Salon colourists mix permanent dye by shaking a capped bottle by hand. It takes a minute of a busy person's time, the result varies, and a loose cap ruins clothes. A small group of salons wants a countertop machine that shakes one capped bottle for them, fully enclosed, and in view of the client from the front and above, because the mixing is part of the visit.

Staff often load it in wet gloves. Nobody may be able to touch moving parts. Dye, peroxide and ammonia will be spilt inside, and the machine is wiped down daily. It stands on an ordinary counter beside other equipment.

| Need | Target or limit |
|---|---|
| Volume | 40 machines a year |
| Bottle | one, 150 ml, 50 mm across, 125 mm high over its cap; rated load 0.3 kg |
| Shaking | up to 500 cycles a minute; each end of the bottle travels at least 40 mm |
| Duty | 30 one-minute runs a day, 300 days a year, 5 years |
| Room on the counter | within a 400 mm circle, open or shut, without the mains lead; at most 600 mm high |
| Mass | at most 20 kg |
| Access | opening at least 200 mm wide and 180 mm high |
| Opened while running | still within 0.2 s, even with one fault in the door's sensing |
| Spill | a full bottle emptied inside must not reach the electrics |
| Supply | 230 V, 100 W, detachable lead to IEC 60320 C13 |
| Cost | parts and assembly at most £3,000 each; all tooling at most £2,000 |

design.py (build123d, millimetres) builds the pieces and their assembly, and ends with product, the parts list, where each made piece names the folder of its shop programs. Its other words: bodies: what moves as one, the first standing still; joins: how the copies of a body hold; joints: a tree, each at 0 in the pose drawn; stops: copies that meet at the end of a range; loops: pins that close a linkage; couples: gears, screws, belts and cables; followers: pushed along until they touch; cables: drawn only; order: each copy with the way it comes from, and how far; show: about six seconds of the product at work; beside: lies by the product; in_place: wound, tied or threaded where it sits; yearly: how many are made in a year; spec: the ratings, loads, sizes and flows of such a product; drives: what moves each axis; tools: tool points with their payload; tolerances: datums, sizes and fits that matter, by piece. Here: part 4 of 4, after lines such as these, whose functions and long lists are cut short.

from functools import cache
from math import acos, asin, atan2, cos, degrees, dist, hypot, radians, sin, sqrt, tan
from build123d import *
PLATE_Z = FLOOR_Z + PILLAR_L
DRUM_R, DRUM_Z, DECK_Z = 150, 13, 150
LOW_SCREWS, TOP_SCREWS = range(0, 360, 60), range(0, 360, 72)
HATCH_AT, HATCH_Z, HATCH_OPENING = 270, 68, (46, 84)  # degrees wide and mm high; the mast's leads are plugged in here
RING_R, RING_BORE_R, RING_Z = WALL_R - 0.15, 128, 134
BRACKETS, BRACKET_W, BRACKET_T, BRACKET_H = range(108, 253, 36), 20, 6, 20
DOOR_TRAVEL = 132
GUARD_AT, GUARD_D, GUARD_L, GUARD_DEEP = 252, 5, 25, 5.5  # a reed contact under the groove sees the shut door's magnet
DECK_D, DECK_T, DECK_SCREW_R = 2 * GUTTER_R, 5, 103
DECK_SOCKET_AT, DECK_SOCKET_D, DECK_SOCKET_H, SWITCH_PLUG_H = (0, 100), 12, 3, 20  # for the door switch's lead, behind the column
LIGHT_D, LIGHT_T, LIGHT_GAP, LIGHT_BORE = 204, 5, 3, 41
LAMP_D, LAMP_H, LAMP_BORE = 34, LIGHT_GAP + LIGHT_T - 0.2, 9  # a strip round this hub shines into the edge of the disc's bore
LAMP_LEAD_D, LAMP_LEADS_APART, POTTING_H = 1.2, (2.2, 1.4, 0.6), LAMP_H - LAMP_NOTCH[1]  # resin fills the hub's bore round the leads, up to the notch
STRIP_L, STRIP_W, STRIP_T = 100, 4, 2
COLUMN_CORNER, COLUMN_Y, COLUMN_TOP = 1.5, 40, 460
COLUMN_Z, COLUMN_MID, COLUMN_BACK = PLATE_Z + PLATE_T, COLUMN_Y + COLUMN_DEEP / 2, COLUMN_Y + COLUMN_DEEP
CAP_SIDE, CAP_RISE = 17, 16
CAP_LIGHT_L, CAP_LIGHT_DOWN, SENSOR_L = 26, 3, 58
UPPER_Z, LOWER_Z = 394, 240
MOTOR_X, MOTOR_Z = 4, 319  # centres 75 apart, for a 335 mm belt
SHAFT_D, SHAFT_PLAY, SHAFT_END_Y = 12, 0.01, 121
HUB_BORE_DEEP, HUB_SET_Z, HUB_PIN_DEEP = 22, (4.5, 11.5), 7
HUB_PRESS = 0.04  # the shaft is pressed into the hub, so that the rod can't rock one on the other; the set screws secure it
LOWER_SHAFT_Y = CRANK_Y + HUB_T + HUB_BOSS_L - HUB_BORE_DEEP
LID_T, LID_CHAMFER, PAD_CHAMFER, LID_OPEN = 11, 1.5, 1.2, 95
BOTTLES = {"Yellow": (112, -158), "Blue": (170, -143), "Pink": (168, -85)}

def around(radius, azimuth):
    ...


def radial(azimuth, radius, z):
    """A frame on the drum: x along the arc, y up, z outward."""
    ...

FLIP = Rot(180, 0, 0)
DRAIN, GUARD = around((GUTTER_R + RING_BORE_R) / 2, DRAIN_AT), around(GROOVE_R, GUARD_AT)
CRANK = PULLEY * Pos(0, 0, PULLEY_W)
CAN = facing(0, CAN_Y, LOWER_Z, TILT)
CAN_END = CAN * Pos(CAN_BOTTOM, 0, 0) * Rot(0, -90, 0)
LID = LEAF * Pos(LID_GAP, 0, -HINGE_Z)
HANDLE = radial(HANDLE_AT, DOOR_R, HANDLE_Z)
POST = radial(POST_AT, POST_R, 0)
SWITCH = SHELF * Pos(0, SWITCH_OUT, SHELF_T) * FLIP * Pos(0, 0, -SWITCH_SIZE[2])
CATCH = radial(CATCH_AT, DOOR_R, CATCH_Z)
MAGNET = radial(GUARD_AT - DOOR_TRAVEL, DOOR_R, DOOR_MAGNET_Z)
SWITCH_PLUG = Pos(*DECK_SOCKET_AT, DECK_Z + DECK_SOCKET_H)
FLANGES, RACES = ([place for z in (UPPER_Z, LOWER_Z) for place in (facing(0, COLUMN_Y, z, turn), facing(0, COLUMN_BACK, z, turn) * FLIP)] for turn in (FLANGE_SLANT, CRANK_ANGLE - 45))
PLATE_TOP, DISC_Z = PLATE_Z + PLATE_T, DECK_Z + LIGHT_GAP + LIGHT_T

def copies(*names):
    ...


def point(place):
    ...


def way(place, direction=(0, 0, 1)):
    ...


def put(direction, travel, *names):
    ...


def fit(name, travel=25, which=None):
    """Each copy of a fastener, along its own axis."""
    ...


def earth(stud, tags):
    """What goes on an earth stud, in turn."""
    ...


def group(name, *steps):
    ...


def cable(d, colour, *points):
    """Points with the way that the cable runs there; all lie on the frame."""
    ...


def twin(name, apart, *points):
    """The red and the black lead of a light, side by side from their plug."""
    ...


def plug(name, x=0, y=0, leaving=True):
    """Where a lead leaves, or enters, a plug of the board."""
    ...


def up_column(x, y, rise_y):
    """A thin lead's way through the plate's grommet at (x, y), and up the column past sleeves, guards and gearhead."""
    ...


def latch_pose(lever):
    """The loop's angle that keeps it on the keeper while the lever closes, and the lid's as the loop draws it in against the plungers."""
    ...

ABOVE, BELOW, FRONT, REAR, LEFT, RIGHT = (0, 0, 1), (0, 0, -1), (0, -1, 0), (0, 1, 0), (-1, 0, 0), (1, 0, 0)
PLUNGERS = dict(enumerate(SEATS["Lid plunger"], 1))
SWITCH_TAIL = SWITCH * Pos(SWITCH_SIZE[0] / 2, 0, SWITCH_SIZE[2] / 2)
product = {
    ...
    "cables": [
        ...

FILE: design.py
        *twin("cap light", (1.4, 0, 1.2), ((-56, 34, 93), (1, 0.3, 0)), *up_column(1, 57, 53), ((-16, 56, COLUMN_TOP - 14), ABOVE), ((0, COLUMN_MID - CAP_LIGHT_L / 2 + 1, COLUMN_TOP + CAP_SIDE + 2), ABOVE), ((0, COLUMN_MID - CAP_LIGHT_L / 2 + 2, COLUMN_TOP + CAP_SIDE + CAP_RISE - CAP_LIGHT_DOWN), ABOVE)),
        *twin("deck light", LAMP_LEADS_APART, ((-50, -12, 88), (1, 0.2, 0.1)), ((0, 0, PLATE_Z), ABOVE), ((0, 0, DECK_Z + POTTING_H - 0.3), ABOVE), ((0, LAMP_BORE / 2, DECK_Z + LAMP_H - 1.2), REAR), ((0, LAMP_D / 2 + STRIP_T / 2, DISC_Z - LIGHT_T / 2), REAR)),
        cable(3, "black", plug("guard"), ((-124, 14, 82), (-0.2, 1, 0.5)), ((*GUARD, RING_Z + GUARD_DEEP - GUARD_L), ABOVE)),
        cable(3, "black", plug("door"), ((-85, 22, 98), (1, 1, 0)), ((-25, 84, 96), (1, 0.8, 0)), ((*DECK_SOCKET_AT, PLATE_Z), ABOVE), ((*DECK_SOCKET_AT, DECK_Z - DECK_T - 3), ABOVE)),
        cable(3, "black", (point(SWITCH_TAIL), way(SWITCH, (1, 0, 0))), ((*around(114, 140), DECK_Z + 6), (*around(1, 230), 0)), (point(SWITCH_PLUG * Pos(16, 0, SWITCH_PLUG_H - 6)), LEFT)),
    ],
    "order": [
        {"put": ["Floor-1"]},
        put(ABOVE, 20, *(f"Shell block-{k + 1}" for k in range(len(LOW_SCREWS)))), *fit("Block screw"), put(BELOW, 25, *copies("Foot")),
        put(ABOVE, 110, "Power supply-1", "Motor driver-1"), *fit("Supply screw"), *fit("Driver screw"),
        *fit("Board spacer"), put(ABOVE, 100, "Controller board-1"), *fit("Board screw"), *fit("Earth stud"),
        group("shell", {"put": ["Base shell-1"]}, *fit("Catch nut", 10), *fit("Hatch nut", 10), *fit("Sheet stud", 20, [0]), put(REAR, 15, "Rear window-1"), *fit("Window nut"), *fit("Window screw"), *fit("Rim bracket", 15, range(1, len(BRACKETS))), *fit("Bracket screw")),
        put(ABOVE, 110, "@shell"), *fit("Low shell screw"),
        # The base is wired and earthed while it is open at the top
        *earth(0, range(4)), *earth(1, [4]),
        put(FRONT, 40, "Start button-1", "Button light-1"), *fit("Button nut", 35), put(REAR, 35, "Mains inlet-1"), *fit("Inlet screw"), *fit("Inlet nut", 30),
        group("guide", {"put": ["Guide ring-1"]}, put(BELOW, 20, *copies("Deck spacer", "Drain tube", "Guard sensor")), *fit("Guard nut"), put(ABOVE, 10, "Shell seal-1"), put(ABOVE, 10, "Trim ring-1"), *fit("Trim washer"), *fit("Trim screw")),
        group("lamp", {"put": ["Light hub-1"]}, put(ABOVE, 10, "Deck light-1"), {"put": ["Hub potting-1"], "in_place": "poured"}),
        group("deck", {"put": ["Deck-1"]}, put(BELOW, 10, "Deck gasket-1", "Column gasket-1"), put(ABOVE, 15, "@lamp"), put(ABOVE, 15, "Deck socket-1"), *fit("Disc spacer")),
        group("cap", {"put": ["Cap-1"]}, {"put": ["Sensor nut-1"], "path": [[17, 0, 0], [0, 0, -20]]}, put(BELOW, 25, "Index sensor-1"), *fit("Sensor nut", 50, [1]), put(ABOVE, 10, "Cap light-1"), put(ABOVE, 25, "Cap trim-1"), *fit("Cap trim screw")),
        group("crank", {"put": ["Crankshaft-1"]}, put(way(CRANK, (1, 0, 0)), 10, "Index magnet-1", "Key-1"), put(REAR, 135, "Crank pulley-1"), put(FRONT, 15, "Crank disc-1"), *fit("Pulley screw"), put(way(CRANK, (1, 0, 0)), 45, "Crank nut-1")),
        group("hood", {"put": ["Motor cover-1"]}, put(FRONT, 10, "Motor cover gasket-1")),
        group("belt", {"put": ["Motor pulley-1"]}, {"put": ["Belt-1"], "path": [[MOTOR_X, 0, MOTOR_Z - UPPER_Z], [0, -25, 0]]}),
        group("rod", {"put": ["Rod-1"]}, put(FRONT, 15, "Outer ring-1", "Inner ring-1"), put(REAR, 15, "Outer ring-2", "Inner ring-2"), put(REAR, 15, "Crank bush-1")),
        group("rocker", {"put": ["Rocker hub-1"]}, put(REAR, 30, "Rocker shaft-1"), *fit("Hub set screw"), put(FRONT, 15, "Rocker pin-1"), put(FRONT, 25, "@rod"), put(FRONT, 15, "Shim-1"), put(FRONT, 25, "Cradle-1"), *fit("Web screw")),
        group("lid", {"put": ["Lid-1"]}, *(put(way(seat), 15, f"Lid plunger-{k}", f"Plunger pin-{k}") for k, seat in PLUNGERS.items()), put(way(LID, (1, 0, 0)), 25, "Hinge leaf-1"), *fit("Leaf screw"), put(way(LID, (-1, 0, 0)), 10, "Pad-2"), put(way(LID, (-1, 0, 0)), 10, "Pad ring-1"), put(way(LID), 15, "Keeper-1"), *fit("Keeper screw")),
        group("end", {"put": ["End plate-1"]}, put(way(CAN, (1, 0, 0)), 10, "Pad-1")),
        group("canister", {"put": ["Canister-1"]}, put(way(CAN_END), 15, "@end"), *fit("End screw"), put(REAR, 15, "Hinge block-1"), *fit("Fork screw"), put(way(CAN, (1, 0, 0)), 30, "@lid"), put(way(CAN, (0, 1, 0)), 30, "Hinge pin-1"), put(FRONT, 20, "Latch base-1", "Latch lever-1", "Latch loop-1"), *fit("Latch screw")),
        # The mast is built and wired on the bench
        group(
            "mast", {"put": ["Mechanism plate-1"]}, put(ABOVE, 20, "Dowel-1", "Dowel-2"), put(ABOVE, 15, "Plate grommet-1"), put(ABOVE, 20, "Column foot-1"), *fit("Foot bolt"), put(ABOVE, 35, "Column-1"), *fit("Column screw"),
            put(BELOW, 20, *copies("Pillar")), *fit("Plate screw"), put(ABOVE, 460, "@guide"), put(ABOVE, 330, "@deck"), *fit("Deck screw"),
            *({"put": [disc], "path": [[0, 0, 6], [0, -130, 0]]} for disc in copies("Light disc", "Top disc")), *fit("Disc screw"),
            # The cap's leads drop through the empty column, and the motor's goes in at the window ahead of it
            put(ABOVE, 185, "Clamp ring-1"), put(FRONT, 40, "Motor mount-1"), *fit("Mount screw", 45), put(ABOVE, 65, "@cap"), *fit("Cap screw"), *fit("Shaft guard", 50),
            # A plain 12 h6 bar through both units and the guard between them sets each pair in line; it is drawn out once the nuts are at 25 N m
            *fit("Crush sleeve", 60), *(put(way(place), 40, f"Flange housing-{k + 1}", f"Flange race-{k + 1}") for k, place in enumerate(FLANGES)), *fit("Flange bolt", 90), *fit("Flange nut"),
            put(REAR, 15, "Motor collar-1"), put(REAR, 140, "Gearmotor case-1", "Gearmotor shaft-1"), *fit("Motor screw"), *fit("Steady screw"), put(REAR, 45, "@hood"), *fit("Motor cover screw"),
            put(FRONT, 130, "@crank"), *fit("Race screw", 12, range(4)), put(FRONT, 40, "@belt"), *fit("Pulley set screw"),
            # The rod sets the rocker's depth before its races are locked
            put(FRONT, 150, "@rocker"), *fit("Crank washer"), *fit("Crank screw"), *fit("Race screw", 12, range(4, 8)),
            put(FRONT, 60, "@canister"), *fit("Canister screw", 80),
        ),
        {"put": ["@mast"], "path": [[0, 0, 70], [0, -12, 0], [0, 0, 310]]}, *fit("Pillar screw"), *fit("Ring screw"),
        group("door", {"put": ["Door frame-1"]}, put(ABOVE, 240, "Door pane-1"), *fit("Pane nut"), *fit("Pane screw"), put(way(HANDLE), 20, "Handle-1"), *fit("Handle screw"), put(way(MAGNET), 10, "Door magnet-1")),
        put(ABOVE, 360, "@door"), put(way(CATCH), 30, "Catch body-1", "Catch ball-1"), *fit("Catch lock nut", 15),
        group("switch", {"put": ["Switch bracket-1"]}, put(ABOVE, 55, "Door switch-1", "Switch lever-1"), *fit("Switch screw"), *fit("Switch nut")),
        group("post", {"put": ["Door post-1"]}, put(way(POST * FLIP), 25, "@switch")),
        put(ABOVE, 240, "@post"), *fit("Post screw"), *fit("Post nut", 12), *fit("Rim bracket", 15, [0]), *fit("Post top screw"), {"put": ["Switch plug-1"], "path": [[0, 0, 8], [60, 0, 0], [0, 0, 340]]},
        group("dome", {"put": ["Dome-1"]}, put(BELOW, 10, "Dome gasket-1")),
        put(ABOVE, 130, "Rim-1"), put(ABOVE, 130, "@dome"), *fit("Dome spacer", 10), put(ABOVE, 150, "Rim band-1"), *fit("Rim screw", 25), *fit("Dome screw", 15),
        # The mast's leads are plugged in through the hatch, whose earth lead is long enough to lay it aside
        group("hatch", {"put": ["Hatch-1"]}, *fit("Sheet stud", 20, [1]), *earth(2, [5])),
        put(way(radial(HATCH_AT, 0, 0)), 30, "@hatch"), *fit("Hatch screw"),
        put(ABOVE, 20, *(f"{dye} bottle-1" for dye in BOTTLES)), put(ABOVE, 20, "Bottle cap-1", "Bottle cap-2", "Bottle cap-3"),
    ],
    "show": [
        {"move": {"lid": -LID_OPEN}, "seconds": 0.7},
        {"move": {"latch": 70, "loop": 50}, "seconds": 0.35},
        *({"move": latch_pose(lever), "seconds": 0.12} for lever in (70, 45, 25, 10, 0)),
        {"move": {"door": DOOR_TRAVEL}, "seconds": 0.9},
        {"light": True, "seconds": 0.2},
        {"move": {"crank": 2160}, "seconds": 3, "steady": True},
        {"move": {"door": 0}, "seconds": 0.8},
    ],
    "tolerances": {
        "Rocker hub": {"features": [{"at": [0, 0, HUB_BORE_DEEP / 2], "size": "H7"}]},
        "Rocker shaft": {"features": [{"at": [-(SHAFT_D + HUB_PRESS) / 2, 0, SHAFT_END_Y - LOWER_SHAFT_Y - HUB_BORE_DEEP / 2], "size": "js6"}]},
    },
    "spec": {
        "grams": 15000, "volts": 230, "watts": 100,
        "work": [{"drive": "crank", "by": "motor", "out": "rocker", "travel": 45, "newtons": 2100, "rated": 1000}],
        "loads": [{"joint": "crank", "newton_metres": 2}],
    },
}
